We clean sumps for coal mines and build our own field equipment. Settled coal slime fills a sump within weeks. Digging it out by hand is slow, and it puts people in a wet place where methane can gather. We need a tracked machine that drives down into the sump, gathers the slime from the floor and pumps it into the mine's pipeline.

The slime is abrasive and holds lumps of coal and stone. The pipeline is DN80 with clamp couplings, and lumps must not block it. Power comes by trailing cable, and mine water is at hand. One operator drives from beside the machine or by radio. Worn pump seals must be changed underground with hand tools.

Our works cuts, folds and welds plate and does general machining. Large welded frames come out within ±3 mm, and our reamers end at 25 mm. We build 40 machines a year and aim at a works cost of €80,000 each.

| Need | Target or limit |
|---|---|
| Slime delivered | 30 m³/h |
| Pressure at the pump | 25 bar, for lines up to 1,000 m |
| Supply | 660/1,140 V, 45 kW of motor rating at most |
| Length, width, height in travel | 5,300 × 1,550 × 1,650 mm |
| Mass, dry | 5,000 kg at most, for the mine's hoist |
| Floor cleared from one stand | 2,400 mm wide |
| Pick-up, below and above track level | 80 mm and 500 mm |
| Travel | 1.5 km/h, and a 15° ramp |
| Surroundings | wet, 0 to 40 °C, methane: group I protection, no exposed light metal |

The designer's answer:

**Pushing slime at 25 bar**

I start with the pump, because it sets the size of everything else. At 25 bar, slime of about 1,200 kg/m³ needs 212 m of head. A single-stage centrifugal pump would need a tip speed near 65 m/s, and grit would soon eat the impeller. I choose two pistons that push in turn, with a swinging S-tube that joins the working barrel to the outlet.

Each barrel has a 180 bore and a 700 stroke, which is 17.8 l. At 33 strokes a minute and 85% filling that gives 30 m³/h. The slime pushes back with 2.5 MPa × 25,447 mm² = 64 kN. An 80 mm oil cylinder answers that at 127 bar. Four M20 tie rods clamp the barrels between the valve housing and a water box. The barrels are off centre, so the nearer two rods take 80% of the push, about 26 kN or 104 MPa each. They must be tightened beyond that load, or their threads will tire; the preload has yet to be worked out.

The S-tube tapers from 160 to 100 bore while it bends twice. Mitred pipe would put steps in the stream, so this is the one piece we have cast. The valve housing and water box are cut plate, folded, welded and then machined. At 40 a year that avoids patterns for housings, and it serves the cost aim. The wear plate and cutting ring are 42CrMo4. A rubber spring presses the ring on the plate, and six 1 mm shims behind the swing shaft take up wear.

A 50/30 cylinder throws the tube over. At 160 bar its weaker, pulling side gives 20 kN on a 106 mm arm, or 2.1 kN m.

**One motor, and where it goes**

Separate electric drives would need a flameproof motor for each motion. Each track alone takes 4,000 N m at 147°/s, which is 10 kW. So one 45 kW motor turns the oil pumps, and oil drives the rest. A 100 cm³ piston pump works the sludge pump. A 32 + 16 cm³ vane pump gives 71 l/min for the tracks, boom and S-tube.

With the motor in line behind the sludge pump, the machine would be about 6,160 long. I set it at the right, above the barrels' level, and the length with the boom raised falls to 4,760. The oil tank stands on a front leg over the barrels, and the certified control box on the left balances part of the motor's weight. The DN80 pipe runs down the right side, inside the width that the pick-up needs anyway.

The chassis is a large weldment within ±3 mm, and the pump's holes are drilled after welding. The pump's M16 bolts therefore pass 24 mm holes, with 4 mm to spare all round under heavy washers. Shims from 2 to 8 thick fill the gaps at the water box and front pad.

**From the floor to the hopper**

A 350 mm auger with opposed flights brings slime to the middle of a 1,280 mm trough. At 90 rpm it needs only about 15% filling. Up the boom I compare a screw with scrapers. A screw lets thin slime run back through its clearance on a steep slope, so I use scrapers on two 14 × 50 chains over a closed floor. Each scraper is 108 high and 328 wide. With the auger on the floor, the steepest part of the boom floor stands at 37°, and level slime behind a scraper is 108² × 328 / (2 tan 37°) = 2.5 l. Only every second link can carry a scraper, so 22 of them stand four links apart on the chains' 90, with one gap of six. At 5.1 scrapers a second that is 47 m³/h.

A 500 cm³ motor turns the head shaft with 1,200 N m, which is 10.7 kN of chain pull. The 110 kg or so of slime on board weighs about 1.1 kN, so the rest is for friction and settled crust. The floor liner is one folded plate of wear steel, so the scrapers meet no joint. The head bearings slide 55 to tension the chains. They are spherical roller bearings, because the two sides may be tensioned unequally. For the same reason the motor hangs on the shaft, held by a torque arm with a rubber bush.

Lumps land on a ridged grate under the hopper. Its slots are 26 × 68, with a 73 mm diagonal against the pipe's 80 bore.

**Slewing without changing depth**

The boom slews 30° each way. A pair of cylinders could do it, but they hold only as well as their valves. An enclosed worm drive holds by itself and keeps grit out. It gives 4 kN m. The boom, auger and slime are about 670 kg by estimate. Even with all of that at the auger, a 15° cross slope asks 3.0 kN m.

The lift cylinder can't stand on the turntable, because the slewing drive is in its way. Its foot turns on a kingpin in line with the slew axis, so slewing leaves the depth alone. The 63 mm cylinder gives 45 kN at 160 bar after losses. Its lever is 603 mm with the boom up and 668 mm down, so it has at least 27 kN m. The same 670 kg at the auger needs 11.7 kN m.

At the cylinder's 180 bar rating the lower kingpin lug takes 46 / 2 + 32 × 90 / 121 = 47 kN. The 40 mm pin then sees 38 MPa in shear. The works has no reamer of that size, so lugs and block are bored after welding.

**Tracks**

A 30 cm³ motor through a 45:1 hub gives 4,000 N m on a 183 mm sprocket radius, or 21.8 kN a track. At 4,500 kg in service, a 15° ramp with 10% rolling drag asks 15.7 kN in all. In reverse the idler takes twice the chain's pull, 51 kN at the drive's peak, so the recoil spring is preloaded to 55 kN. The sprocket is C45, with a mud notch in every root.

**Building and servicing it**

The chassis is welded and painted first, then gets its tracks. The sludge pump is built on the bench and lowered in whole. The control box, power unit, tank, hopper, pipe and turntable follow. The finished boom is pinned on, and its lift cylinder goes in last. Boom hoses hang in loops on the left. The lift hoses reach forward far enough to stay slack at full right slew.

To change a piston cup, the fitter lifts the water box lid and takes out a pinned 150 mm spacer. The rod then draws the piston back into the box. A flap under the housing empties it.

**What holds and what doesn't**

- Output: to be tested. The sums give 30 m³/h from floor level down to the deepest cut. There the boom floor reaches 41°, and 15 scrapers would carry only 28 and miss the target. The 22 carry 28 × 22 / 15 = 41 m³/h, which leaves room for slip in the conveyor's motor.
- Pressure: 25 bar is met by the cylinders. The water box's seams bear about 58 MPa at each stroke for good. A break there could hurt the operator, so they may see 58 / 1.35 = 43 MPa at most, with the factor that EN 1993-1-9 sets for such a break. The rear seam sees an estimated 42, and 46 when the relief valve opens at 140 bar, so it isn't shown to hold. At the front a 25 mm plate would give 55, of which about 9 are plain pull and 46 bending. Bending falls nearly with the cube of the thickness, so the 35 mm front plate leaves about 9 + 46 × (25 / 35)³ = 26 MPa. Before release the rear seam needs a detailed calculation, and a thicker wall or back plate if that doesn't clear it. The life of both seams is to be tested. The plate's extra 10 mm lie toward the barrels, because a cup comes off inside the box with only 5 mm to spare. The 1,000 m line is to be tested with real slime, since 25 bar leaves 50 Pa of wall friction over that length.
- Lumps in the pipeline: not shown. A long one can pass a slot endways and jam in a bend. Trials with the mine's own lumps have to settle the slots' size.
- One operator: met as drawn, with levers on the console and a radio receiver for tracks and boom.
- Supply: met, with one 45 kW motor. Pump and conveyor at full load together give out 40 kW, which would need 89% efficiency. The piston pump's regulator will slow it then, and the output falls below 30 m³/h. A question for the buyer: with 45 kW as the limit, may it drop while the conveyor cuts crust?
- Size in travel: met, at 4,760 × 1,406 × 1,492 of the 5,300 × 1,550 × 1,650 allowed.
- Dry mass: met, at an estimated 4,200 kg under a limit of 5,000.
- Floor cleared: met, at about 2,720 for the 2,400 asked.
- Pick-up range: met, at about 105 below and 635 above, where 80 and 500 are needed.
- Speed: met on the level, at 1.7 km/h before leakage against 1.5, but not with the conveyor at full speed, because they share the vane pump's oil.
- Ramp: pull is met; grip on slime and stability are to be tested.
- Surroundings: protected units are specified, and nothing outside the control box is light metal. Approval of the whole machine, and the oil's temperature at 40 °C, are to be tested.
- Seal change with hand tools: to be tested.
- Cost: not costed. Cut plate, a single casting and catalogue drives, cylinders and cups serve it. Quotes and works hours have yet to be added up against the €80,000.

One nuisance stays open: at full slew some drips from the boom's lip fall on the shelf, and the lip has to be reshaped to lead them into the hopper. Safe raking is missed: lumps on the grate must be raked out by hand, and there fingers can reach the swinging S-tube through the slots. The hopper needs a guard whose switch stops pump and conveyor and empties the accumulator; how it clears the slewing boom has to be worked out.

I have yet to put the guard into the model that follows, and I won't release it without one.

design.py (build123d, millimetres) builds the pieces and their assembly, and ends with product, the parts list, where each made piece names the folder of its shop programs. Its other words: bodies: what moves as one, the first standing still; joins: how the copies of a body hold; joints: a tree, each at 0 in the pose drawn; stops: copies that meet at the end of a range; loops: pins that close a linkage; couples: gears, screws, belts and cables; rolls: how it runs on the floor; cables: drawn only; order: each copy with the way it comes from, and how far; show: about six seconds of the product at work; along: threaded on before the wire is fixed; digs: goes into the ground; yearly: how many are made in a year; spec: the ratings, loads, sizes and flows of such a product; drives: what moves each axis; tools: tool points with their payload; unit: two parts of one bought reducer or screw; tolerances: datums, sizes and fits that matter, by piece. Part 1 of 7:

FILE: design.py
"""Tracked coal sump cleaner: a cross auger and a scraper boom feed a twin-piston S-tube pump on steel crawlers.

x points forward, y to the left, z up. Boom sizes run along the boom (u) and square to it (w) from the lift pin.
"""
from functools import cache
from math import acos, asin, atan2, cos, degrees, hypot, pi, radians, sin, sqrt, tan

from build123d import *


SIDES = (-1, 1)  # right, left
PITCH = {6: 1, 8: 1.25, 10: 1.5, 12: 1.75, 16: 2, 20: 2.5, 24: 3}  # ISO 261 coarse
CLEAR = {6: 6.6, 8: 9, 10: 11, 12: 13.5, 16: 17.5, 20: 22, 24: 26}  # ISO 273 medium
HEXAGON = {6: (10, 4), 8: (13, 5.3), 10: (16, 6.4), 12: (18, 7.5), 16: (24, 10), 20: (30, 12.5), 24: (36, 15)}  # ISO 4017: flats, head
NUT_HIGH = {12: 10.8, 16: 14.8, 20: 18}  # ISO 4032
WASHERS = {8: (8.4, 16, 1.6), 10: (10.5, 20, 2), 12: (13, 24, 2.5), 16: (17, 30, 3)}  # ISO 7089: bore, outside, thickness
KEYS = {32: (10, 8, 3.3), 40: (12, 8, 3.3), 60: (18, 11, 4.4), 70: (20, 12, 4.9)}  # DIN 6885: width, height, depth in the hub
RUNNING = 0.08  # off the shaft, in a bronze bush
SLIDING = 0.1  # off the shaft, in a hub or register
PINNED = 0.2  # off the pin, in welded lugs
GROUND = 0.05  # off a ground pin, in lugs that are reamed in line
PRESSED, CLOSES = 0.09, 0.06  # on a bush, and what its bore loses when it is pressed in
SEATED = 0.024  # m6, in a roller bearing
WELD_GAP = 0.4
GASKET_SHEET, GASKET_FITTED = 2, 1.6  # flat rubber, free and under its cover


def circle_of(diameter, count, start=0, centre=(0, 0)):
    """Evenly spaced points on a bolt circle."""
    return [polar(diameter / 2, start + 360 * k / count, centre) for k in range(count)]


def polar(radius, angle, centre=(0, 0)):
    return centre[0] + radius * cos(radians(angle)), centre[1] + radius * sin(radians(angle))


def grid(xs, ys):
    return [(x, y) for x in xs for y in ys]


def both(*sizes):
    return [side * size for side in SIDES for size in sizes]


# Tracks
TRACK_Y, TRACK_WIDE, AXLE_Z = 450, 200, 220
TRACK_PITCH, TRACK_TEETH, TRACK_RUN = 76.2, 15, 20
TRACK_R = TRACK_PITCH / 2 / sin(pi / TRACK_TEETH)
TRACK_PIN, LINK_R, RAIL_IN, RAIL_WIDE = 24, 17, 18, 24
SPROCKET_X, SPROCKET_T, SPROCKET_TIP = -670, 25, 193
SHOE_UNDER, SHOE_T, ROOT_RELIEF = 20, 8, (12, 9)  # the shoes clear the teeth by 6; each root has a mud notch, wide and deep
IDLER_X = SPROCKET_X + TRACK_RUN * TRACK_PITCH
RAIL_HIGH, ROLLER_FLANGE, IDLER_RIB, GUIDE_HIGH = 28, 14, 17, 10  # the inner links above their pins, and what guides them
IDLER_R, IDLER_HUB, IDLER_AXLE = 151, 54, 36
ROLLER_XS, ROLLER_R = (-360, -40, 240, 560), 40
ROLLER_Z = AXLE_Z - TRACK_R + RAIL_HIGH + ROLLER_R
ROLLER_BOLTS, ROLLER_FOOT = [(-45, -70), (45, 70)], 20
DRUM_PILOT, DRUM_BOLTS = 165, circle_of(200, 8, 22.5)
DRIVE_PILOT, DRIVE_BOLTS = 160, circle_of(186, 8, 22.5)

# Track frames
OUTER_Y, OUTER_T, INNER_Y, INNER_T = 538, 12, 350, 12
FRAME_REAR, FRAME_SEAM, FRAME_LOW, FRAME_HIGH = -455, 475, 70, 380
NOSE_X, NOSE_R, IDLER_SLOT = 835, 140, 80
WEB_Z, WEB_T, WEB_ENDS, RAIL_T = 165, 15, (-440, 640), 10
BULKHEAD_X, BULKHEAD_T, ADJUSTER_Z = 170, 15, 245
YOKE_X, YOKE_T, ADJUSTER_BOLTS = 640, 20, [(-66, 30), (66, 30)]
SLIDE_T, SLIDE_ENDS, SLIDE_ZS, SLIDE_PLAY = 12, (-55, 45), (181, 305), 1  # the yoke's slide blocks, their ends from the axle, their heights from the floor
IDLER_RAIL_ENDS, IDLER_RAIL_WIDE, IDLER_RAIL_T = (745, 920), 25, 15
ARM_Y = IDLER_HUB + 0.5 + YOKE_T  # the yoke arms' outer faces, from the track's middle
COVER_T, COVER_Z, COVER_HIGH = 4, 242, 168
HOSE_COVER_SCREWS = [*grid((-350, -265, -180), (174, 310)), (-428, COVER_Z), (-108, COVER_Z)]
GREASE_COVER_SCREWS = [*grid((165, 265, 370), (174, 310)), (93, COVER_Z)]
GREASE_PLUG = (165, COVER_Z)
YOKE_COVER_SCREWS = grid((495, 590), (170, 220, 270))
PEGS, PEG_D, PEG_OUT, PEG_TAGS, PEG_TAG = [(-420, 352), (420, 352)], 40, 85, grid(both(340), (355,)), 44
DRIVE_RIB_T, DRIVE_RIB_OFF = 15, 101

# Chassis
CROSS_XS, CROSS_Z, CROSS_SECTION = (-330, 520), 190, (150, 100, 10)
BEAM_Y, BEAM_Z, BEAM, BEAM_WALL, BEAM_ENDS = 290, 450, 100, 8, (-950, 620)
DECK_Z, DECK_T = 520, 20
# The pump is bolted to a weldment that holds +-3: its holes, drilled after welding, leave 4 all round, and shims fill the gaps
PUMP_HOLE, HEAVY_WASHER, PUMP_SHIM_T, SHIM_PITCH = 24, (17, 40, 6), 5, 110  # the washer is DIN 7349
PAD_T, PAD_Y, PAD_Z = 25, 195, 172
PAD_BOLTS = grid(both(PAD_Y - SHIM_PITCH / 2, PAD_Y + SHIM_PITCH / 2), (PAD_Z,))

# Power unit: IEC 225M B35 motor, SAE C four-bolt pump
MOTOR_Y, MOTOR_Z, MOTOR_FACE, SHAFT_HIGH = -450, 870, -810, 225
MOTOR_FEET = grid((-149, -149 - 311), both(178))
MOTOR_FLANGE, MOTOR_SPIGOT, MOTOR_BOLTS = 450, 350, circle_of(400, 8, 22.5)
MOTOR_SHAFT, MOTOR_FOOT_T, MOTOR_FLANGE_T, MOTOR_FINS = 60, 28, 22, 40
BED_T, BED_CHEEK_YS, BED_CHEEK_T = 25, (-550, -320), 15
BED_Z = MOTOR_Z - SHAFT_HIGH
BELL_LONG, BELL_T, BELL_D, BELL_WALL, BELL_RIB_T = 200, 20, 273, 10, 12
WINDOW_D, WINDOW_ANGLE = 70, 135
PUMP_FLANGE, PUMP_SPIGOT, PUMP_BOLTS, PUMP_SHAFT, PUMP_FOOT_T = 310, 127, circle_of(162, 4, 45), 32, 20
SUCTION_XS, SUCTION_Z = (265, 495), -175  # from the pump's face and axis
COUPLING_SCREWS = [(65, 60, 55), (159, 32, 45)]  # along the shaft, bore, hub radius

# Oil tank and what it carries
TANK_REAR, TANK_FRONT, TANK_LEG, TANK_RIGHT, TANK_LEFT = -680, 315, 90, -545, 55
TANK_TOP, TANK_UNDER, TANK_FLOOR, TANK_T, TANK_BEND = 1385, 1055, 592, 5, 6
BASE_T, BASE_BOLTS = 12, grid((62, 343), (-500, -290, 290))
BASE_Z = DECK_Z + BASE_T
STAY_X, STAY_BOLTS = -600, grid((-640, -550), (290,))
MANHOLE, MANHOLE_D, MANHOLE_SCREWS = (-555, -300), 200, circle_of(170, 6)
MANHOLE_BORE, MANHOLE_T, MANHOLE_LID_T, CLEAN_OUT = 130, 15, 8, (-55, 725)  # y, z on the front wall
BREATHER, RETURN_FILTER, RETURN_SCREWS, BOSS_T = (-635, -480), (-250, -50), circle_of(110, 2, 135), 12
TANK_DRAIN, DUMP_RETURN, CASE_DRAINS = (15, 612), (-225, 630), [(-470, -390), (-635, -28), (-635, 22)]  # y, z on the front wall; x, y under the belly
BLOCK_PAD_T, BLOCK_BOLTS = 12, grid(both(85), both(50))
RELIEF_BLOCK, PUMPING_BLOCK = (-290, -300), (130, -170)
NIPPLE_D, NIPPLE_LONG, SUCTION_LONG, SUCTION_OUT, STRAINER_THREAD = 48, 50, 65, 30, 20
SUCTION_DS, SUCTION_HOSE_WALL = (76, 64), 7  # piston pump, 148 l/min at 0.7 m/s; vane pumps, 71 l/min at 0.5 m/s
ARCH_PORTS = grid((-505,), (1340, 1115))  # y, z on the rear wall
SUCTION_PORTS = [(-320, 660), (-450, 695)]  # y, z on the leg
LEVEL_GAUGE, LEVEL_SCREWS = (-100, 1230), grid((0,), both(64))
LAMP_Y, LAMP_Z, LAMP_SHELF, LAMP_BOLTS = -367, 1368, 1280, grid((385,), both(45))
SIGNAL_PAD_T, SIGNAL_BOX, SIGNAL_SCREWS = 12, (-390, 1108), grid((0,), both(86))
CAMERA, CAMERA_SCREWS = (-512, 1150), grid((0,), both(42))
DATA_PLATES = [(96, 888, 290, 1052), (100, 757, 282, 885), (108, 690, 204, 750)]  # x0, z0, x1, z1

# Console, control box and the rest of the left deck
CONSOLE_REAR, CONSOLE_RIGHT, CONSOLE_LEFT, CONSOLE_TOP, CONSOLE_T = 90, 130, 430, 1270, 12
HAND_VALVE, HAND_VALVE_BOLTS, LEVERS, LEVER_STEP = (210, 280), grid(both(48), both(122)), 5, 40
FLOOD_LAMP, FLOOD_HIGH, FLOOD_BOLTS = (490, 210, CONSOLE_TOP), 75, grid((0,), both(25))
HOSE_WINDOW, HOSE_Y, HOSE_TOP, HOSE_STEP, HOSE_DROP, GUIDE_XS = (255, 865, 390, 1070), 490, 1040, 30, 330, (955, 1275)
STOP_BOX, GAS_SENSOR, PUMP_STATION, RECEIVER, STATION_SCREWS = (170, 1170), (170, 1000), (272, 1170), (272, 1000), grid((0,), both(70))  # x, z
BOX_REAR, BOX_PARTITION, BOX_FRONT, BOX_BACK, BOX_MOUTH, BOX_TOP = -550, -90, 0, 355, 560, 1020
BOX_T, BOX_BACK_T, BOX_FLANGE_T, BOX_SILL, DOOR_T, DOOR_RIM = 12, 16, 25, 44, 22, 30
BOX_BOLTS, BOX_EARTH, DECK_EARTH = grid((-572, 25), (365, 515)), (30, 455), (70, 556)
DOOR_BOLTS = [*grid((BOX_REAR - 10, BOX_PARTITION + 10), (673, 792, 910)), *grid(range(BOX_REAR - 10, BOX_PARTITION + 11, 120), (BASE_Z + 22, BOX_TOP + 9))]
HINGE, HINGE_ZS, HINGE_PIN = (BOX_REAR - DOOR_RIM - 16, BOX_MOUTH + 12), (700, 900), 14
CHAMBER_YS, CHAMBER_FRONT, CHAMBER_TOP, CHAMBER_LOW = (365, 533), -70, 1120, 620  # terminal chambers: power on top, signals in front
FLAME_PATH, SCREW_IN = 28, 10  # IEC 60079-1 asks 9 from the chamber to a screw's hole on such a joint, and this leaves 13.5
CHAMBER_SCREW_YS = (CHAMBER_YS[0] + SCREW_IN, CHAMBER_YS[1] - SCREW_IN)
TERMINAL_LID_SCREWS = grid(range(BOX_REAR + SCREW_IN, CHAMBER_FRONT, 115), CHAMBER_SCREW_YS)
GLAND_PLATE_SCREWS = grid(CHAMBER_SCREW_YS, range(CHAMBER_LOW + SCREW_IN, BOX_TOP, 95))
PANEL_Y, PANEL_T, UNIT_FOOT = 385, 6, 4
PANEL_UNITS = {  # x, z, width, height, depth
    "Isolator": (-170, 910, 100, 120, 110), "Vacuum contactor": (-325, 910, 170, 150, 110), "Control transformer": (-475, 910, 110, 120, 120),
    "Main fuses": (-170, 744, 90, 90, 100), "Motor protector": (-275, 744, 90, 90, 100), "PLC": (-388, 744, 120, 100, 80), "Barrier and relay block": (-494, 744, 80, 100, 105),
    "Power supply": (-465, 626, 125, 60, 115), "Gas cut-off unit": (-350, 626, 90, 60, 110), "Terminal rail": (-205, 626, 180, 40, 50)}
BUSHING_Y, BUSHING_HIGH, BUSHINGS = 465, 25, {"Isolator": (-36, 0, 36), "Vacuum contactor": (-45, -9, 27)}  # over these units' upper terminals; their washers have 20 of air between them and 24 or more to earth
CONTROL_BUSHING, CONTROL_PINS, THERMISTOR_XS = (-480, 448), circle_of(20, 3, 270), both(9)  # a sealed three-way bushing for the pilot core and the thermistor pair
EARTH_STUD, SIGNAL_TERMINALS = (-430, 445), (BOX_PARTITION + 28, 435, 480)
POWER_GLANDS = grid((410, 485), (1065,))  # y, z on the rear wall: supply, motor
SIGNAL_GLANDS = grid((425,), range(980, 660, -45)) + grid((490,), range(980, 700, -45))  # y, z on the gland plate
COOLER, COOLER_BOLTS, COOLER_BLEED = (-790, 450), grid(both(110), both(62)), (168, -82, 85)
ACCUMULATOR, SUPPLY_SOCKET, STAND_BOLTS = (200, 510), (-870, 302), grid((0,), both(42))
PRESSURE_FILTER, FILTER_PAD_T = (-150, 1200), 20  # x, z on the tank's left side

# Sludge pump
PIVOT_Z, SWING_R, BORE_Y = 600, 250, 115
SWING = degrees(asin(BORE_Y / SWING_R))
BORE_Z = PIVOT_Z - SWING_R * cos(radians(SWING))
BORES = grid(both(BORE_Y), (BORE_Z,))
BARREL_TUBE, BARREL_D, BARREL_BORE, BARREL_SEAT, STROKE, PORT_D = 203, 200, 180, 10, 700, 160
BACK_X, BACK_T, FRONT_X, FRONT_T, RIM_Z, RIM_T, RIM_Y = 625, 25, 1205, 25, 750, 20, 430
INSIDE_X, FACE_X = BACK_X + BACK_T, FRONT_X + FRONT_T
TROUGH_Y, TROUGH_T, TROUGH_R, TROUGH_LOW, TROUGH_RISE = 245, 10, 130, 215, 10
DUMP_AT, DUMP_D, DUMP_EARS, DUMP_RING_T, DUMP_FLAP_T, DUMP_HANDLE = 115, 140, grid((0,), both(102)), 20, 12, 260  # along the trough's floor
CHEEK_X, CHEEK_R, CHEEK_OUT, CHEEK_LEAN = 1150, 880, 115, 21
FOOT_T, HOUSING_FOOT_T, HOUSING_FOOT_X, HOUSING_BOLTS = 12, 20, 420, grid((446, 585), (290, 405))
TIE_RODS, TIE_ROD_LONG = grid(both(190), (BORE_Z - 93, BORE_Z + 93)), 850
WEAR_T, WEAR_SCREWS = 20, [*grid(both(BORE_Y), (498,)), *grid(both(214), (448,)), *grid(both(130), (261,))]
O_RING, GROOVE = (187.5, 3.55), (185, 194.6, 2.7)  # ISO 3601: bore, cord; the groove's inside, outside and depth
RING_D, RING_LONG, RING_SKIRT, CUSHION, CUSHION_SQUEEZE, NECK_D, NECK_ENDS = 204, 35, 8, 12, 2, 180, (690, 755)
ARM_X, ARM_T, ARM_RECESS_D, ARM_RECESS = INSIDE_X + WEAR_T + RING_LONG + CUSHION, 40, 220, 10  # the cushion sits at ARM_X, on the recess's floor
HUB_BEVEL, NECK_BEVEL, SWING_RIB_T, SWING_RIB_Y, SWING_RIB_ENDS, SWING_RIB_COPE = 16, 10, 15, 45, (-175, -62), 60  # the ribs' ends, from the swing axis
JOURNAL_D, JOURNAL_BORE, JOURNAL_ENDS, JOURNAL_CHROME, S_WALL = 130, 100, (1085, 1190), 0.2, 12
SWING_SHAFT, SWING_SQUARE, SWING_HUB, HUB_LONG, LEVER_HUB_X, ARM_HUB_X = 80, 62, 120, 70, 474, 682
SQUARE_PLAY, SHIMS, SHIM_T = 0.05, 6, 1
THRUST_T, THRUST_PIN, THRUST_PIN_IN, SHAFT_KEEPER_T = 5, [(0, -53)], 8, 20
SWING_SEAT, SWING_BOLTS, SWING_BUSH = 120, circle_of(150, 4, 45), (95, 90)
SWING_RAM = dict(bore=50, rod=30, tube=60, pin=25, eye=30, closed=335, stroke=110)
LEVER_R, LEVER_T, LEVER_X = SWING_RAM["stroke"] / 2 / sin(radians(SWING)), 15, LEVER_HUB_X + HUB_LONG / 2  # the stroke's ends bring the S-tube over the ports
SWING_EYE = (SWING_RAM["stroke"] / 2, PIVOT_Z + LEVER_R * cos(radians(SWING)))
SWING_BASE_Y, SWING_FORK = SWING_EYE[0] + SWING_RAM["closed"], SWING_RAM["eye"] / 2 + 0.5
OUTLET_SEAT, OUTLET_BOLTS, OUTLET_BUSH, OUTLET_X = 180, circle_of(215, 6), (150, 60), 1335
BUSH_KEEPER_T, BUSH_KEEPER_SCREWS, OUTLET_WIPER, OUTLET_GREASE = 16, circle_of(165, 6), (144, 10), 30  # the nipple stands on the flange's rim, at this angle
WATER_REAR, WATER_FRONT, WATER_T, WATER_Y, WATER_LOW, WATER_TOP = -525, -145, 35, 236, 236, 610
WATER_BOLTS, WATER_RIBS, WATER_FOOT_Y, WATER_FOOT_ENDS = grid((-415, -415 + SHIM_PITCH), (305,)), (-465, -362), 335, (-480, -270)
WATER_BACK_T, WATER_WALL, WATER_BEND, WATER_FLOOR = 40, 12, 26, WATER_LOW + 10
ENTRY_D, ENTRY_ANGLE, BARREL_ENTRY = 191, 30, (183, 6)  # the cones that lead a cup's 184 lip in: the water box's, then the barrel's mouth and length
LID_T, LID_SCREWS = 6, grid((WATER_REAR + WATER_T / 2, WATER_FRONT - WATER_T / 2), both(120))
SWITCHES, SWITCH_GAP, TARGET_D, TARGET_ENDS = grid((-410,), both(BORE_Y)), 4, 100, (55, 85)  # the target is a collar on the spacer
WATER_DRAIN, WATER_FEED, WATER_OVERFLOW = (0, WATER_FLOOR + WATER_WALL + 20), (175, 575), (0, 550)
RAM_PILOT, RAM_BOLTS, ROD_END, PISTON_LONG, DISC_T = 80, grid(both(52), both(52)), -475, 60, 12
SPACER_D, SPACER_LONG, STEM_LONG, SPIGOT_D, SPIGOT_LONG, PISTON_PIN, PISTON_PIN_AT = 66, 150, 160, 40, 45, 20, 22

# Hopper
HOPPER_REAR, HOPPER_FRONT, HOPPER_TOP, HOPPER_KNEE, HOPPER_Y, HOPPER_T = 545, 1088, 1288, 955, 455, 6
THROAT_X, THROAT_Y, REAR_KNEE, HOPPER_BASE_T, HOPPER_LIP = 658, 385, 895, 10, 25
HOPPER_Z = RIM_Z + RIM_T + HOPPER_BASE_T
HOPPER_BOLTS, GRATE_SCREWS = grid((700, 870, 1040), both(412)), grid((730, 1030), both(340))

# Discharge pipe: DN80 with collars for clamp couplings
PIPE_D, PIPE_WALL, ELBOW_R, COLLAR_D, COLLAR_LONG, GASKET_T, GASKET_SQUEEZE = 88.9, 4.5, 114, 108, 30, 3, 0.6
PIPE_Y, PIPE_Z, PIPE_CORNER, PIPE_JOINT, PIPE_END = -630, 505, 1520, 1055, -1320
CROSS_RUN, CROSS_FALL = hypot(PIPE_Y, PIVOT_Z - PIPE_Z), degrees(atan2(PIVOT_Z - PIPE_Z, -PIPE_Y))
CLAMP_EAR, HANGER_T, U_BOLT_R, U_BOLT_LEG = 73, 8, 50.5, 72
U_BOLT_XS, U_BOLT_RUN, ANGLE, STRUT_BOLTS = (-1115, 1272), 262, 70, grid((-265, -195), (592,))

# Turntable and lift
SLEW_X, LIFT_Z, SLEW_RANGE, BOOM_ANGLE = 1280, 990, 30, 33
EAR_X, EAR_Y, FINGER_X, FINGER_Y, STOP_T, STOP_BASE, STOP_HIGH = 65, 210, -15, 257, 25, 50, 97
SHELF_T, SHELF_Y, SHELF_BOLTS = 20, 420, [*grid((1140, 1230, 1320), both(400)), (1320, -335)]  # the slew motor leaves no room for its twin
SHELF_Z = RIM_Z + RIM_T + SHELF_T
SLEW_D, SLEW_HIGH, SLEW_BOLTS, TABLE_BOLTS, TABLE_T = 390, 88, [polar(170, a) for a in (0, 45, 90, 180, 225, 270, 315)], circle_of(260, 12, 15), 20
WORM_ANGLE, WORM_R, WORM_Z, WORM_FACE, WORM_SCREWS = 135, 190, 42, 150, grid(both(53.2), (0,))  # the screws are spaced as SAE A
TABLE_Z, SLEW_PILOT = SHELF_Z + SLEW_HIGH + TABLE_T, 200
LUG_Y, LUG_T, BOOM_PIN, BOOM_BUSH = 182, 20, 40, (50, 60)
SWIVEL_Z, SWIVEL_HIGH, SWIVEL_LONG, SWIVEL_WIDE, KINGPIN, SWIVEL_REACH, NOSE_LUG_T, EAR_T = 320, 100, 70, 70, 40, 90, 20, 15
SWIVEL_BEVEL = 15  # the block's rear corners clear the nose lugs' welds at full slew
LIFT_RAM = dict(bore=63, rod=35, tube=75, pin=30, eye=35, closed=620, stroke=280)
LIFT_EYE = (846, 15)
LIFT_LOOP_X = 1550  # the lift hoses hang forward in a loop that is still slack at full right slew

# Boom
BOOM_Y, BOOM_T, BOOM_TOP, HEAD_R = 170, 10, 350, 195
CHAIN_PITCH, CHAIN_WIRE, CHAIN_WIDE, CHAIN_TEETH, CHAIN_RUN, CHAIN_Y = 50, 14, 48, 7, 38, 110
CHAIN_R = CHAIN_PITCH / 2 / sin(pi / 2 / CHAIN_TEETH)
HEAD = (-115, 210)
AUGER = (HEAD[0] + CHAIN_RUN * CHAIN_PITCH, HEAD[1])
SHROUD_R, SHROUD_T, SHROUD_Y, SHROUD_FROM, SHROUD_TO, BLADE_WIDE = 182, 8, 640, 113, 300, 40
FLOOR_T, FLOOR_BEND, SKIRT, LINER_T, LINER_ENDS = 8, 16, 10, 5, (-135, AUGER[0] - 5)
FLOOR = [(-140, 34), (770, 100), (AUGER[0], AUGER[1] - SHROUD_R)]  # its upper face
DIVIDER_W, DIVIDER_T, DIVIDER_ENDS, TIE_BARS = 269, 6, (40, 1620), grid((515, 980, 1445), (242,))
RAMP_LONG, RAMP_ANGLE = 110, 15  # the divider's ends
SCRAPER_EVERY, SCRAPER_T, SCRAPER_Y, SCRAPER_TIP, SCRAPER_HEEL, SCRAPER_SLOT, SCRAPER_BOLT = 4, 10, 164, 56, 52, 19, 41
WHEEL_T, WHEEL_TIP, WHEEL_HUB = 15, 128, 108
TAKE_UP_T, TAKE_UP_R, TAKE_UP_END, TAKE_UP_TRAVEL, THROAT_U = 12, 185, 292, 55, 22
TAKE_UP_SLOTS, TAKE_UP_BOLTS, TAKE_UP_HOLES = [(142, 155), (200, 255)], [(110, 155), (168, 255)], grid((140, 210), (205,))
TAKE_UP_Y = BOOM_Y + BOOM_T + TAKE_UP_T
BLOCK_T, PUSH_U, ANCHOR_U, SCREW_OUT, SCREW_LONG = 25, 262, 360, 32, 290  # the nuts and a ring spanner clear the blocks' welds
HEAD_SEAT, HEAD_BOLTS, HEAD_FLANGE_T, HEAD_BOSS, HEAD_BOSS_D = 130, circle_of(250, 6), 15, 90, 196
HEAD_COVER_SCREWS, HEAD_MOTOR_BOLTS = circle_of(168, 6, 30), circle_of(160, 4, 45)
LEFT_BOSS, HEAD_MOUTH, TORQUE_R, TORQUE_T, TORQUE_POST, TORQUE_BUSH = 70, 95, 250, 15, 50, (16, 40, 25)
HEAD_BEARING, HEAD_SHOULDER, HEAD_SHAFT = (60, 110, 28), 215, 70  # 22212
GUARD_R, GUARD_T, GUARD_FROM, GUARD_END, GUARD_SCREWS = 222, 4, 192, 30, [polar(170, a, HEAD) for a in (90, 135, 180)]
LIP_ANGLE, LIP_LONG, LIP_HIGH, LIP_T = 238, 172, 85, 4
LIP_ROOT_HIGH, LIP_RELIEF = 16, 30  # the lip's cheeks are cut back under the scrapers' sweep at full take-up
RIB_W, RIB_FROM, RIB_OUT = 190, 1385, 480
AUGER_R, AUGER_WALL, AUGER_END, FLIGHT_PITCH, FLIGHT_T, FLIGHT_FROM, FLIGHTS = 175, 10, 628, 220, 8, 182, 4
END_T, AUGER_SEAT, AUGER_MOUTH, AUGER_FLANGE_T, AUGER_BOSS = 10, 110, 30, 15, 32
AUGER_BOLT_CIRCLE = 168
AUGER_BOLTS, AUGER_COVER_SCREWS = circle_of(AUGER_BOLT_CIRCLE, 6, AUGER_MOUTH + 30), circle_of(106, 4, 45)
AUGER_BEARING, AUGER_SHOULDER = (50, 90, 23), 652  # 22210
AUGER_SHIMS = 3  # under each housing, none to six as the welded width asks: they set the float and centre the chain wheels
AUGER_FACE, AUGER_FLANGE_D = SHROUD_Y + END_T + AUGER_SHIMS * SHIM_T, 200
END_FLOAT = 1.5  # of each shaft between its housings
NIPPLE_THREAD = 10  # DIN 71412 A, M10 x 1


# Sketches and features that many pieces share

def shape(*corners):
    """A closed outline; a third number rounds that corner."""
    with BuildSketch() as sketch:
        Polygon(*[corner[:2] for corner in corners], align=None)
        for x, y, radius in (corner for corner in corners if len(corner) == 3):
            fillet(sketch.vertices().sort_by_distance((x, y, 0))[0], radius)
    return sketch.sketch


def oblong(x0, y0, x1, y1, radius=0):
    return shape(*[(x, y, radius) if radius else (x, y) for x, y in ((x0, y0), (x1, y0), (x1, y1), (x0, y1))])


def mirrored(*corners):
    """An outline from its half at positive x."""
    return shape(*corners, *[(-x, *rest) for x, *rest in reversed(corners)])


def eye_on(centre, radius, first, second):
    """A lug: a round end, with straight flanks down to two points that follow it anticlockwise."""
    def touch(point, turn):
        dx, dy = point[0] - centre[0], point[1] - centre[1]
        return polar(radius, degrees(atan2(dy, dx) + turn * acos(radius / hypot(dx, dy))), centre)
    with BuildSketch() as sketch:
        with BuildLine():
            flanks = Polyline(touch(first, -1), first, second, touch(second, 1))
            TangentArc(flanks @ 1, flanks @ 0, tangent=flanks % 1)
        make_face()
    return sketch.sketch


def folded(thick, radius, *path):
    """The section of a folded sheet. The metal lies left of the path; a third number is that bend's own inner radius."""
    ways = [(Vector(b[:2]) - Vector(a[:2])).normalized() for a, b in zip(path, path[1:])]
    near, far = [], []
    for point, before, after in zip(path, ways[:1] + ways, ways + ways[-1:]):
        moved = Vector(point[:2]) + Vector(0, 0, 1).cross(before + after) * (thick / (1 + before.dot(after)))
        turn, inner = before.cross(after).Z, point[2] if len(point) == 3 else radius
        radii = ((inner + thick,), (inner,)) if turn > 1e-6 else ((inner,), (inner + thick,)) if turn < -1e-6 else ((), ())
        near.append((*point[:2], *radii[0]))
        far.append((moved.X, moved.Y, *radii[1]))
    return shape(*near, *reversed(far))


def sector(inner, outer, start, end, centre=(0, 0)):
    with BuildSketch() as sketch:
        with BuildLine():
            arcs = [CenterArc(centre, radius, start, end - start) for radius in (inner, outer)]
            Line(arcs[0] @ 0, arcs[1] @ 0)
            Line(arcs[0] @ 1, arcs[1] @ 1)
        make_face()
    return sketch.sketch


def half_section(*points):
    """The half section of a turned piece, as (diameter, z)."""
    with BuildSketch(Plane.XZ) as sketch:
        Polygon(*[(diameter / 2, z) for diameter, z in points], align=None)
    return sketch.sketch


def sleeve(bore, outside, long, edge=1):
    """The half section of a ring with its four edges broken."""
    return half_section((bore, edge), (bore + 2 * edge, 0), (outside - 2 * edge, 0), (outside, edge), (outside, long - edge),
                        (outside - 2 * edge, long), (bore + 2 * edge, long), (bore, long - edge))


def pierce(points, diameter):
    """Round holes in the open sketch."""
    with Locations(*points):
        Circle(diameter / 2, mode=Mode.SUBTRACT)


def about(centre, points):
    return [(centre[0] + x, centre[1] + y) for x, y in points]


def block(low, high, mode=Mode.ADD):
    with Locations(tuple(low)):
        Box(*(b - a for a, b in zip(low, high)), align=Align.MIN, mode=mode)


def drum(start, end, diameter, mode=Mode.ADD):
    way = Vector(end) - Vector(start)
    with Locations(Plane(start, z_dir=way)):
        Cylinder(diameter / 2, way.length, align=(Align.CENTER, Align.CENTER, Align.MIN), mode=mode)


def drill(points, diameter, start, end):
    """Holes along z in the open part."""
    with Locations(*points):
        drum((0, 0, start), (0, 0, end), diameter, Mode.SUBTRACT)


def tap_blind(mouth, way, size, deep):
    """A blind thread, drilled three pitches deeper."""
    mouth, way = Vector(mouth), Vector(way)
    drum(mouth, mouth + way * deep, size, Mode.SUBTRACT)
    drum(mouth, mouth + way * (deep + 3 * PITCH[size]), round(size - PITCH[size], 1), Mode.SUBTRACT)


def grease_hole(mouth, way, deep):
    """The nipple's thread, and the way on to the bearing."""
    mouth, way = Vector(mouth), Vector(way)
    drum(mouth, mouth + way * 8, NIPPLE_THREAD, Mode.SUBTRACT)
    drum(mouth, mouth + way * deep, NIPPLE_THREAD - 1, Mode.SUBTRACT)


def keyed_bore(shaft, start, end):
    """A hub's bore along z with its keyway toward +x."""
    wide, _, deep = KEYS[shaft]
    drum((0, 0, start), (0, 0, end), shaft, Mode.SUBTRACT)
    block((0, -wide / 2, start), (shaft / 2 + deep, wide / 2, end), Mode.SUBTRACT)


def key_seat(shaft):
    """How far a key's underside lies from the axis."""
    _, high, deep = KEYS[shaft]
    return shaft / 2 + deep - high - 0.4


def key_outline(shaft, middle, long):
    """A key's outline on its seat, on the +x side of a shaft along z."""
    with BuildSketch(Plane.YZ.offset(key_seat(shaft))) as sketch:
        with Locations((0, middle)):
            SlotOverall(long, KEYS[shaft][0], rotation=90)
    return sketch.sketch


def flat(outline, thick, *holes):
    """A cut plate; holes are (points, diameter)."""
    with BuildPart() as plate:
        with BuildSketch():
            add(outline)
            for points, diameter in holes:
                pierce(points, diameter)
        extrude(amount=thick)
    return plate.part


def disc(diameter, thick, *holes):
    with BuildPart() as plate:
        with BuildSketch():
            Circle(diameter / 2)
            for points, size in holes:
                pierce(points, size)
        extrude(amount=thick)
    return plate.part


def tube(outside, wall, long):
    return disc(outside, long, ([(0, 0)], outside - 2 * wall))


def box_tube(wide, high, wall, long):
    with BuildPart() as beam:
        with BuildSketch():
            RectangleRounded(wide, high, 2 * wall)
            RectangleRounded(wide - 2 * wall, high - 2 * wall, wall, mode=Mode.SUBTRACT)
        extrude(amount=long)
    return beam.part


def ring(bore, outside, long, edge=1):
    with BuildPart() as turned:
        revolve(sleeve(bore, outside, long, edge), Axis.Z)
    return turned.part


CENTRE = [(0, 0)]


# Standard parts

@cache
def make_hexagon_bolt(size, long):
    flats, high = HEXAGON[size]
    with BuildPart() as bolt:
        with BuildSketch():
            RegularPolygon(flats / 2, 6, major_radius=False)
        extrude(amount=high)
        revolve(half_section((0, 0), (2 * flats, 0), (2 * flats, high - 0.3 * flats), (flats * 0.96, high), (0, high)), Axis.Z, mode=Mode.INTERSECT)
        drum((0, 0, -long), (0, 0, 0), size)
    return bolt.part


@cache
def make_socket_screw(size, long):
    with BuildPart() as screw:
        drum((0, 0, -long), (0, 0, 0), size)
        drum((0, 0, 0), (0, 0, size), HEXAGON[size][0])
        with BuildSketch(Plane.XY.offset(size)):
            RegularPolygon(round(0.8 * size) / 2, 6, major_radius=False)
        extrude(amount=-size / 2, mode=Mode.SUBTRACT)
    return screw.part


@cache
def make_set_screw(size, long):
    with BuildPart() as screw:
        drum((0, 0, -long), (0, 0, 0), size)
        with BuildSketch():
            RegularPolygon(size / 4, 6, major_radius=False)
        extrude(amount=-size / 2, mode=Mode.SUBTRACT)
    return screw.part


@cache
def make_nut(size):
    with BuildPart() as nut:
        with BuildSketch():
            RegularPolygon(HEXAGON[size][0] / 2, 6, major_radius=False)
            pierce(CENTRE, size)
        extrude(amount=NUT_HIGH[size])
    return nut.part


@cache
def make_washer(size):
    bore, outside, thick = WASHERS[size]
    return disc(outside, thick, (CENTRE, bore))


@cache
def make_heavy_washer():
    bore, outside, thick = HEAVY_WASHER
    return disc(outside, thick, (CENTRE, bore))


BONDED_T = 1.5


@cache
def make_bonded_seal():
    """Its rubber lip is drawn as pressed."""
    return disc(28, BONDED_T, (CENTRE, 20.7))


@cache
def make_screw_plug():
    with BuildPart() as plug:
        drum((0, 0, -14), (0, 0, 0), 20)
        drum((0, 0, 0), (0, 0, 4), 25)
        with BuildSketch(Plane.XY.offset(4)):
            RegularPolygon(5, 6, major_radius=False)
        extrude(amount=-7.5, mode=Mode.SUBTRACT)
    return plug.part


@cache
def make_o_ring(bore, cord):
    with BuildPart() as o_ring:
        Torus((bore + cord) / 2, cord / 2)
    return o_ring.part


@cache
def make_threaded_rod(size, long):
    with BuildPart() as rod:
        drum((0, 0, -long), (0, 0, 0), size)
    return rod.part


@cache
def make_key(shaft, long):
    with BuildPart() as key:
        extrude(key_outline(shaft, 0, long), KEYS[shaft][1])
    return key.part


@cache
def make_grease_nipple():
    with BuildPart() as nipple:
        revolve(half_section((0, -5.5), (NIPPLE_THREAD, -5.5), (NIPPLE_THREAD, 0), (6, 3), (5, 5.5), (6.5, 7), (3, 10.5), (0, 10.5)), Axis.Z)
        with BuildSketch():
            RegularPolygon(5.5, 6, major_radius=False)
        extrude(amount=3)
    return nipple.part


@cache
def make_bearing_inner(bore, outside, wide):
    race = (2 * bore + outside) / 3
    with BuildPart() as inner:
        revolve(half_section((bore, 0), (race - 4, 0), (race, 4), (race + 10, 4), (race + 10, wide - 4), (race, wide - 4), (race - 4, wide), (bore, wide)), Axis.Z)
    return inner.part


@cache
def make_bearing_outer(bore, outside, wide):
    race = (2 * bore + outside) / 3 + 0.1
    with BuildPart() as outer:
        revolve(half_section((outside, 0), (outside, wide), (race + 4, wide), (race + 4, wide - 3.95), (race + 10, wide - 3.95),
                             (race + 10, 3.95), (race + 4, 3.95), (race + 4, 0)), Axis.Z)
    return outer.part


@cache
def make_seal(shaft, outside, wide):
    """It is drawn free: its lip is smaller than the shaft, its rim larger than the bore."""
    lip, rim = shaft - min(0.12 * (outside - shaft), 2.6), outside + 0.25
    with BuildPart() as seal:
        revolve(half_section((shaft, 0), (rim, 0), (rim, wide), (outside - 4, wide), (outside - 4, 3), (shaft + 7, 3), (shaft + 7, wide - 2), (shaft, wide - 2),
                             (lip, wide - 4), (shaft, 3)), Axis.Z)
    return seal.part


@cache
def make_gland(size, cable):
    with BuildPart() as gland:
        drum((0, 0, -12), (0, 0, 0), size)
        drum((0, 0, 0), (0, 0, size), size)
        with BuildSketch(Plane.XY, Plane.XY.offset(size / 2)):
            RegularPolygon(size / 2 + 3, 6, major_radius=False)
        extrude(amount=size / 3)
        drill(CENTRE, cable, -12, size)
    return gland.part


def ram_ports(tube, pin, closed, **_):
    return [(x, tube / 2 + 10, 0) for x in (pin + 44, closed - pin - 71)]


@cache
def make_ram_barrel(bore, rod, tube, pin, eye, closed, **_):
    """A welded oil cylinder: the rear pin lies along y, the rod points to +x, the ports to +y. The bearing in each eye is drawn as its bore."""
    neck, front = pin + 4, closed - pin - 16
    with BuildPart() as barrel:
        drum((neck, 0, 0), (front, 0, 0), tube)
        chamfer(barrel.edges().filter_by(GeomType.CIRCLE), 2)
        drum((0, -eye / 2, 0), (0, eye / 2, 0), 2 * pin)
        block((0, -eye / 2, -0.8 * pin), (neck, eye / 2, 0.8 * pin))
        drum((0, 0, 0), (-pin - 10, 0, 0), 7)  # grease nipple
        for port in ram_ports(tube=tube, pin=pin, closed=closed):
            drum((port[0], 0, 0), port, 24)
        drum((neck + 24, 0, 0), (front - 45, 0, 0), bore, Mode.SUBTRACT)
        drum((front - 45, 0, 0), (front, 0, 0), rod + 0.1, Mode.SUBTRACT)
        drum((0, -eye, 0), (0, eye, 0), pin, Mode.SUBTRACT)
    return barrel.part


@cache
def make_ram_rod(bore, rod, tube, pin, eye, closed, **_):
    """The same cylinder's piston and rod, about the rod's pin."""
    tail = pin + 28 - closed
    with BuildPart() as part:
        drum((tail, 0, 0), (tail + 40, 0, 0), bore - 0.1)
        drum((tail, 0, 0), (-pin, 0, 0), rod)
        block((-pin - 4, -eye / 2, -0.8 * pin), (0, eye / 2, 0.8 * pin))
        drum((0, 0, 0), (pin + 10, 0, 0), 7)  # grease nipple
        drum((0, -eye / 2, 0), (0, eye / 2, 0), 2 * pin)
        drum((0, -eye, 0), (0, eye, 0), pin, Mode.SUBTRACT)
    return part.part


def headed_pin(size, grip, play=PINNED):
    """A pin with its head under z = 0 and a thread for the keeper's bolt in its far end."""
    d = size - play
    with BuildPart() as pin:
        revolve(half_section((0, -8), (size + 10, -8), (size + 12, -7), (size + 12, 0), (d, 0), (d, grip - 2), (d - 2, grip), (0, grip)), Axis.Z)
        tap_blind((0, 0, grip), (0, 0, -1), 10, 18)
    return pin.part


KEEPER_T = 6


@cache
def make_pin_keeper():
    return disc(46, KEEPER_T, (CENTRE, CLEAR[10]))


@cache
def make_blue_cap(head, deep):
    bore = head - 1.2
    with BuildPart() as cap:
        revolve(half_section((bore, -deep), (bore + 4, -deep), (bore + 4, 1), (bore, 3), (0, 3), (0, 0), (bore, 0)), Axis.Z)
    return cap.part


# Undercarriage

def track_pins():
    """The pins' centres about the sprocket's axis, forward along the upper run."""
    run, wrap, step, pins = TRACK_RUN * TRACK_PITCH, TRACK_TEETH / 2, 360 / TRACK_TEETH, []
    for k in range(2 * TRACK_RUN + TRACK_TEETH):
        if k <= TRACK_RUN:
            pins.append((k * TRACK_PITCH, TRACK_R))
        elif k <= TRACK_RUN + wrap:
            pins.append(polar(TRACK_R, 90 - (k - TRACK_RUN) * step, (run, 0)))
        elif k <= 2 * TRACK_RUN + wrap:
            pins.append((run - (k - TRACK_RUN - wrap) * TRACK_PITCH, -TRACK_R))
        else:
            pins.append(polar(TRACK_R, -90 - (k - 2 * TRACK_RUN - wrap) * step))
    return pins


def links_of(pins):
    """The middle of each link of a closed chain, with x along it and y outward."""
    return [Location(((a[0] + b[0]) / 2, (a[1] + b[1]) / 2, 0), (0, 0, degrees(atan2(b[1] - a[1], b[0] - a[0]))))
            for a, b in zip(pins, pins[1:] + pins[:1])]


@cache
def make_crawler_track_chain():
    half, edge, tread, step = TRACK_PITCH / 2, TRACK_WIDE / 2, AXLE_Z - TRACK_R, RAIL_WIDE / 2
    with BuildPart() as shoe:
        block((3 - half, SHOE_UNDER, -edge), (half - 3, SHOE_UNDER + SHOE_T, edge))
        for side in SIDES:
            for start in (RAIL_IN, edge - RAIL_WIDE):
                with BuildSketch(Plane.XY.offset(side * start)):
                    SlotCenterToCenter(TRACK_PITCH, 2 * LINK_R)
                    add(oblong(LINK_R + 2 - half, 0, half - LINK_R - 2, SHOE_UNDER))  # the shoe's seat
                extrude(amount=side * RAIL_WIDE)
                drum((half, 0, side * start), (half, 0, side * (start + step)), 2 * LINK_R + 1, Mode.SUBTRACT)
                drum((-half, 0, side * (start + step)), (-half, 0, side * (start + RAIL_WIDE)), 2 * LINK_R + 1, Mode.SUBTRACT)
            for start, (rear, front) in ((RAIL_IN, (-half - 6, half - 19)), (RAIL_IN + step, (19 - half, half + 6))):  # the rails lap from link to link
                extrude(Plane.XY.offset(side * start) * oblong(rear, -RAIL_HIGH, front, 0), side * step, dir=(0, 0, 1))
        with BuildSketch(Plane.XZ.offset(-SHOE_UNDER - SHOE_T)):  # the stepped grouser
            add(shape((-20, -edge), (-6, -edge), (-6, -48), (18, -40), (18, 40), (-6, 48), (-6, edge), (-20, edge), (-20, 38), (4, 30), (4, -30), (-20, -38)))
        extrude(amount=SHOE_UNDER + SHOE_T - tread)
        drum((half, 0, -edge), (half, 0, edge), TRACK_PIN + 0.6, Mode.SUBTRACT)
        drum((-half, 0, -edge), (-half, 0, edge), TRACK_PIN)  # the bush
        drum((-half, 0, -edge), (-half, 0, edge), 16, Mode.SUBTRACT)
    return Part([shoe.part.solid().moved(place) for place in links_of(track_pins())])


@cache
def make_crawler_track_pins():
    edge = TRACK_WIDE / 2
    with BuildPart() as pin:
        half = [(0, edge + 5), (12, edge + 5), (20, edge + 2), (20, edge), (16, edge)]
        revolve(half_section(*half, *[(d, -z) for d, z in reversed(half)]), Axis.Z)
    return Part([pin.part.solid().moved(Location((x, y, 0))) for x, y in track_pins()])


@cache
def make_crawler_drive_sprocket_wheel():
    seat, (wide, deep) = TRACK_PIN / 2 + 0.1, ROOT_RELIEF
    with BuildPart() as wheel:
        with BuildSketch():
            Circle(SPROCKET_TIP)
            with PolarLocations(TRACK_R, TRACK_TEETH, 90):
                add(eye_on((0, 0), seat, (16, -23), (16, 23)), mode=Mode.SUBTRACT)
                SlotOverall(2 * (seat + deep), wide, mode=Mode.SUBTRACT)
            pierce(CENTRE, DRUM_PILOT)
            pierce(DRUM_BOLTS, CLEAR[12])
        extrude(amount=SPROCKET_T)
    return wheel.part


DRIVE_SEAT = INNER_Y + INNER_T - TRACK_Y  # the frame's face, outward from the track's middle
DRIVE_PORTS = [(-25, 58, -238), (25, 58, -238)]


@cache
def make_travel_motor():
    with BuildPart() as motor:
        revolve(half_section((0, -205), (130, -205), (150, -190), (150, DRIVE_SEAT - INNER_T), (DRIVE_PILOT - 0.1, DRIVE_SEAT - INNER_T),
                             (DRIVE_PILOT - 0.1, DRIVE_SEAT), (212, DRIVE_SEAT), (212, DRIVE_SEAT + 20), (120, DRIVE_SEAT + 20),
                             (120, 30), (140, 30), (140, 50), (0, 50)), Axis.Z)
        block((-48, -30, -255), (48, 58, -200))  # counterbalance valve
        drill(DRIVE_BOLTS, 12, DRIVE_SEAT, DRIVE_SEAT + 20)
    return motor.part


@cache
def make_travel_drum():
    face, pilot = -SPROCKET_T / 2, DRUM_PILOT - 0.1
    with BuildPart() as hub:
        revolve(half_section((120.1, DRIVE_SEAT + 21), (180, DRIVE_SEAT + 21), (180, face - 18), (228, face - 18), (228, face), (pilot, face),
                             (pilot, 78), (155, 84), (125, 84), (120, 90), (0, 90), (0, 50.1), (140.1, 50.1), (140.1, 29.9), (120.1, 29.9)), Axis.Z)
        drill(DRUM_BOLTS, 12, face - 18, face)
    return hub.part


@cache
def make_idler():
    tread, rib = 2 * IDLER_R, 2 * (IDLER_R + IDLER_RIB)
    half = [(IDLER_AXLE, IDLER_HUB), (90, IDLER_HUB), (100, 12), (tread - 50, 12), (tread - 40, 42), (tread, 42), (tread, 16), (rib, 14)]
    with BuildPart() as wheel:
        revolve(half_section(*half, *[(d, -z) for d, z in reversed(half)]), Axis.Z)
    return wheel.part


@cache
def make_idler_axle():
    """It ends flush with the slide blocks, and goes in through the nose plate's slot."""
    d, long = IDLER_AXLE - RUNNING, 2 * (ARM_Y + SLIDE_T)
    with BuildPart() as axle:
        revolve(half_section((0, 0), (d - 3, 0), (d, 1.5), (d, long - 1.5), (d - 3, long), (8 * tan(radians(30)), long), (0, long - 4)), Axis.Z)  # with its centre hole
    return axle.part


YOKE_TIP = 38


@cache
def make_yoke_arm():
    with BuildPart() as arm:
        with BuildSketch():
            add(shape((YOKE_X + YOKE_T - IDLER_X, -34), (YOKE_TIP, -34, 20), (YOKE_TIP, 34, 20), (-60, 34), (YOKE_X + YOKE_T - IDLER_X, 38)))
            pierce(CENTRE, IDLER_AXLE)
        extrude(amount=YOKE_T)
        drum((0, 0, YOKE_T / 2), (YOKE_TIP, 0, YOKE_T / 2), 10, Mode.SUBTRACT)
    return arm.part


@cache
def make_idler_slide():
    """It bears 6 kN on its rail at 6 MPa, has 1.5 of side play, and is renewed with the yoke."""
    return flat(oblong(SLIDE_ENDS[0], SLIDE_ZS[0] - AXLE_Z, SLIDE_ENDS[1], SLIDE_ZS[1] - AXLE_Z, 6), SLIDE_T, (CENTRE, IDLER_AXLE))


@cache
def make_idler_rail():
    """It is set by a gauge block, and welded on the side away from the slide."""
    return flat(oblong(IDLER_RAIL_ENDS[0], -IDLER_RAIL_WIDE / 2, IDLER_RAIL_ENDS[1], IDLER_RAIL_WIDE / 2), IDLER_RAIL_T)


@cache
def make_yoke_plate():
    return flat(oblong(-85, -62, 85, 58, 8), YOKE_T, (ADJUSTER_BOLTS, 12))


ADJUSTER_LONG = YOKE_X - BULKHEAD_X - BULKHEAD_T


@cache
def make_track_adjuster():
    """Grease cylinder and recoil spring, as a unit. In reverse the idler takes twice the chain's pull, 51 kN at the drive's peak."""
    coils, wire, seat = 8, 25, 130
    with BuildPart() as unit:
        with BuildSketch(Plane.XY, Plane.XY.offset(ADJUSTER_LONG - 20)):
            RectangleRounded(160, 112, 12)
        extrude(amount=20)
        drum((0, 0, 20), (0, 0, seat), 80)
        drum((0, 0, seat), (0, 0, seat + 15), 106)
        drum((0, 0, -35), (0, 0, 0), 16)  # grease valve
        drum((0, 0, seat), (0, 0, ADJUSTER_LONG - 20), 64)
        with Locations(*[(0, 0, seat + 33 + k * (ADJUSTER_LONG - seat - 71) / (coils - 1)) for k in range(coils)]):
            Torus(40, wire / 2)  # the spring's coils
        drill(ADJUSTER_BOLTS, 12, 0, 20)
        drill(ADJUSTER_BOLTS, CLEAR[12], ADJUSTER_LONG - 20, ADJUSTER_LONG)
    return unit.part

@cache
def make_roller_shell():
    tread, flange = 2 * ROLLER_R - 0.1, 2 * (ROLLER_R + ROLLER_FLANGE)
    half = [(30.1, 54), (flange, 54), (flange, 46), (tread, 44), (tread, 16), (tread - 16, 12)]
    with BuildPart() as shell:
        revolve(half_section(*half, *[(d, -z) for d, z in reversed(half)]), Axis.Z)
    return shell.part


@cache
def make_roller_shaft():
    top = WEB_Z - ROLLER_Z
    with BuildPart() as shaft:
        drum((0, -60, 0), (0, 60, 0), 30)
        for x, y in ROLLER_BOLTS:
            drum((0, y - 15.5, 0), (0, y + 15.5, 0), 56)
            block((-28, y - 15.5, 0), (28, y + 15.5, top))
            block((x - 18, y - 15.5, top - ROLLER_FOOT), (x + 18, y + 15.5, top))
        drill(ROLLER_BOLTS, CLEAR[12], 0, top)
    return shaft.part


def nose():
    """The front end of a track frame's plates."""
    with BuildSketch() as sketch:
        add(eye_on((NOSE_X, AXLE_Z), NOSE_R, (FRAME_SEAM, FRAME_HIGH - 2), (FRAME_SEAM, FRAME_LOW + 6)))
        with Locations((IDLER_X - 4, AXLE_Z)):
            SlotCenterToCenter(IDLER_SLOT, IDLER_AXLE + 0.5, mode=Mode.SUBTRACT)
    return sketch.sketch


@cache
def make_frame_outer_plate():
    with BuildPart() as plate:
        with BuildSketch():
            add(shape((FRAME_REAR, FRAME_LOW, 15), (FRAME_SEAM, FRAME_LOW), (FRAME_SEAM, FRAME_HIGH), (FRAME_REAR, FRAME_HIGH)))
            for x0, x1 in ((-405, -130), (115, 375)):
                add(oblong(x0, 194, x1, 290, 40), mode=Mode.SUBTRACT)
            pierce(HOSE_COVER_SCREWS + GREASE_COVER_SCREWS, 8)
            pierce(PEGS, PEG_ROOT + WELD_GAP)
        extrude(amount=OUTER_T)
    return plate.part


@cache
def make_frame_nose_plate():
    with BuildPart() as plate:
        with BuildSketch():
            add(nose())
            add(oblong(512, 185, 573, 262, 15), mode=Mode.SUBTRACT)
            pierce(YOKE_COVER_SCREWS, 8)
        extrude(amount=OUTER_T)
    return plate.part


@cache
def make_frame_inner_plate():
    hub = (SPROCKET_X, AXLE_Z)
    with BuildPart() as plate:
        with BuildSketch():
            add(nose())
            add(oblong(FRAME_REAR, FRAME_LOW + 6, FRAME_SEAM, FRAME_HIGH - 2))
            add(eye_on(hub, NOSE_R - 5, (FRAME_REAR, FRAME_LOW + 6), (FRAME_REAR, FRAME_HIGH - 2)))
            pierce([hub], DRIVE_PILOT)
            pierce(about(hub, DRIVE_BOLTS), CLEAR[12])
        extrude(amount=INNER_T)
    return plate.part


def drive_rib(*front):
    """It stiffens the inner plate where the travel drive overhangs the frame."""
    rear = SPROCKET_X - 65
    return flat(shape((rear, INNER_Y), (rear, INNER_Y - 15), (rear + 55, BEAM_Y), *front), DRIVE_RIB_T)


@cache
def make_upper_drive_rib():
    post = CROSS_XS[0] - BEAM / 2
    return drive_rib((post, BEAM_Y), (post, INNER_Y))


@cache
def make_lower_drive_rib():
    return drive_rib((CROSS_XS[0], BEAM_Y), (CROSS_XS[0] + 180, INNER_Y - 12), (CROSS_XS[0] + 180, INNER_Y))


FRAME_IN, FRAME_OUT = INNER_Y + INNER_T - TRACK_Y, OUTER_Y - TRACK_Y
RAIL_Z = AXLE_Z + round(TRACK_R) - RAIL_HIGH - RAIL_T
WEB_BOLTS = [point for x in ROLLER_XS for point in about((x, 0), ROLLER_BOLTS)]


@cache
def make_roller_web():
    return flat(oblong(WEB_ENDS[0], FRAME_IN, WEB_ENDS[1], FRAME_OUT), WEB_T, (WEB_BOLTS, 12))


@cache
def make_slide_rail():
    return flat(oblong(WEB_ENDS[0], FRAME_IN, WEB_ENDS[1], FRAME_OUT), RAIL_T)


@cache
def make_rail_guide():
    """It stands between the links and keeps the upper run on the rail."""
    half = RAIL_IN - 0.3
    return flat(shape((WEB_ENDS[0], -half / 2), (WEB_ENDS[0] + 40, -half), (WEB_ENDS[1] - 40, -half), (WEB_ENDS[1], -half / 2),
                      (WEB_ENDS[1], half / 2), (WEB_ENDS[1] - 40, half), (WEB_ENDS[0] + 40, half), (WEB_ENDS[0], half / 2)), GUIDE_HIGH,
                (grid(range(WEB_ENDS[0] + 60, WEB_ENDS[1], 160), (0,)), 14))  # holes for plug welds


@cache
def make_bulkhead():
    return flat(oblong(FRAME_IN, WEB_Z + WEB_T - ADJUSTER_Z, FRAME_OUT, RAIL_Z - ADJUSTER_Z), BULKHEAD_T, (ADJUSTER_BOLTS, CLEAR[12]), (CENTRE, 30))


@cache
def make_hose_cover():
    low, high, end = COVER_Z - COVER_HIGH / 2, COVER_Z + COVER_HIGH / 2, COVER_HIGH / 2 - 4
    return flat(shape((-445, low, 12), (-92, low, end), (-92, high, end), (-445, high, 12)), COVER_T, (HOSE_COVER_SCREWS, CLEAR[8]))


@cache
def make_grease_cover():
    low, high, end = COVER_Z - COVER_HIGH / 2, COVER_Z + COVER_HIGH / 2, COVER_HIGH / 2 - 4
    return flat(shape((77, low, end), (392, low, 12), (392, high, 12), (77, high, end)), COVER_T, (GREASE_COVER_SCREWS, CLEAR[8]), ([GREASE_PLUG], 20))


@cache
def make_grease_plug():
    with BuildPart() as plug:
        revolve(half_section((0, -6), (20.6, -6), (20.6, 0), (34, 0), (30, 6), (0, 8)), Axis.Z)
    return plug.part


@cache
def make_yoke_cover():
    return flat(oblong(480, 154, 605, 286, 8), COVER_T, (YOKE_COVER_SCREWS, CLEAR[8]))


PEG_HEAD, PEG_ROOT, PEG_BASE, PEG_NECK, PEG_WEB_T, PEG_WEB_HIGH = 52, 30, 50, (36, PEG_OUT - 12), 12, 55


def peg_blank():
    with BuildPart() as peg:
        revolve(half_section((0, -OUTER_T), (PEG_ROOT, -OUTER_T), (PEG_ROOT, 0), (PEG_BASE, 0), (PEG_BASE, PEG_NECK[1] - 1), (PEG_HEAD, PEG_NECK[1] - 1),
                             (PEG_HEAD, PEG_OUT - 1), (PEG_HEAD - 2, PEG_OUT), (0, PEG_OUT)), Axis.Z)
    return peg.part


@cache
def make_lifting_peg():
    """A front peg carries 18 kN, which bends its base by 95 MPa."""
    with BuildPart() as peg:
        add(peg_blank())
        revolve(half_section(*grid((PEG_D,), PEG_NECK), *grid((2 * PEG_HEAD,), PEG_NECK[::-1])), Axis.Z, mode=Mode.SUBTRACT)
    return peg.part


@cache
def make_peg_tag():
    """It marks a lifting point."""
    return flat(oblong(-PEG_TAG / 2, -PEG_TAG / 2, PEG_TAG / 2, PEG_TAG / 2, 3), 1)


@cache
def make_peg_web():
    """It carries a peg's moment across the track frame."""
    return flat(oblong(FRAME_IN, RAIL_Z - PEG_WEB_HIGH, FRAME_OUT, RAIL_Z), PEG_WEB_T)


@cache
def make_cross_beam():
    return box_tube(*CROSS_SECTION, 2 * INNER_Y)


POST_Z = CROSS_Z + CROSS_SECTION[1] / 2


@cache
def make_post():
    return box_tube(BEAM, BEAM, BEAM_WALL, BEAM_Z - BEAM / 2 - POST_Z)


@cache
def make_main_beam():
    return box_tube(BEAM, BEAM, BEAM_WALL, BEAM_ENDS[1] - BEAM_ENDS[0])


@cache
def make_pump_pad():
    return flat(oblong(-300, CROSS_Z - 45, 300, CROSS_Z + 45, 8), PAD_T, (PAD_BOLTS, 16))
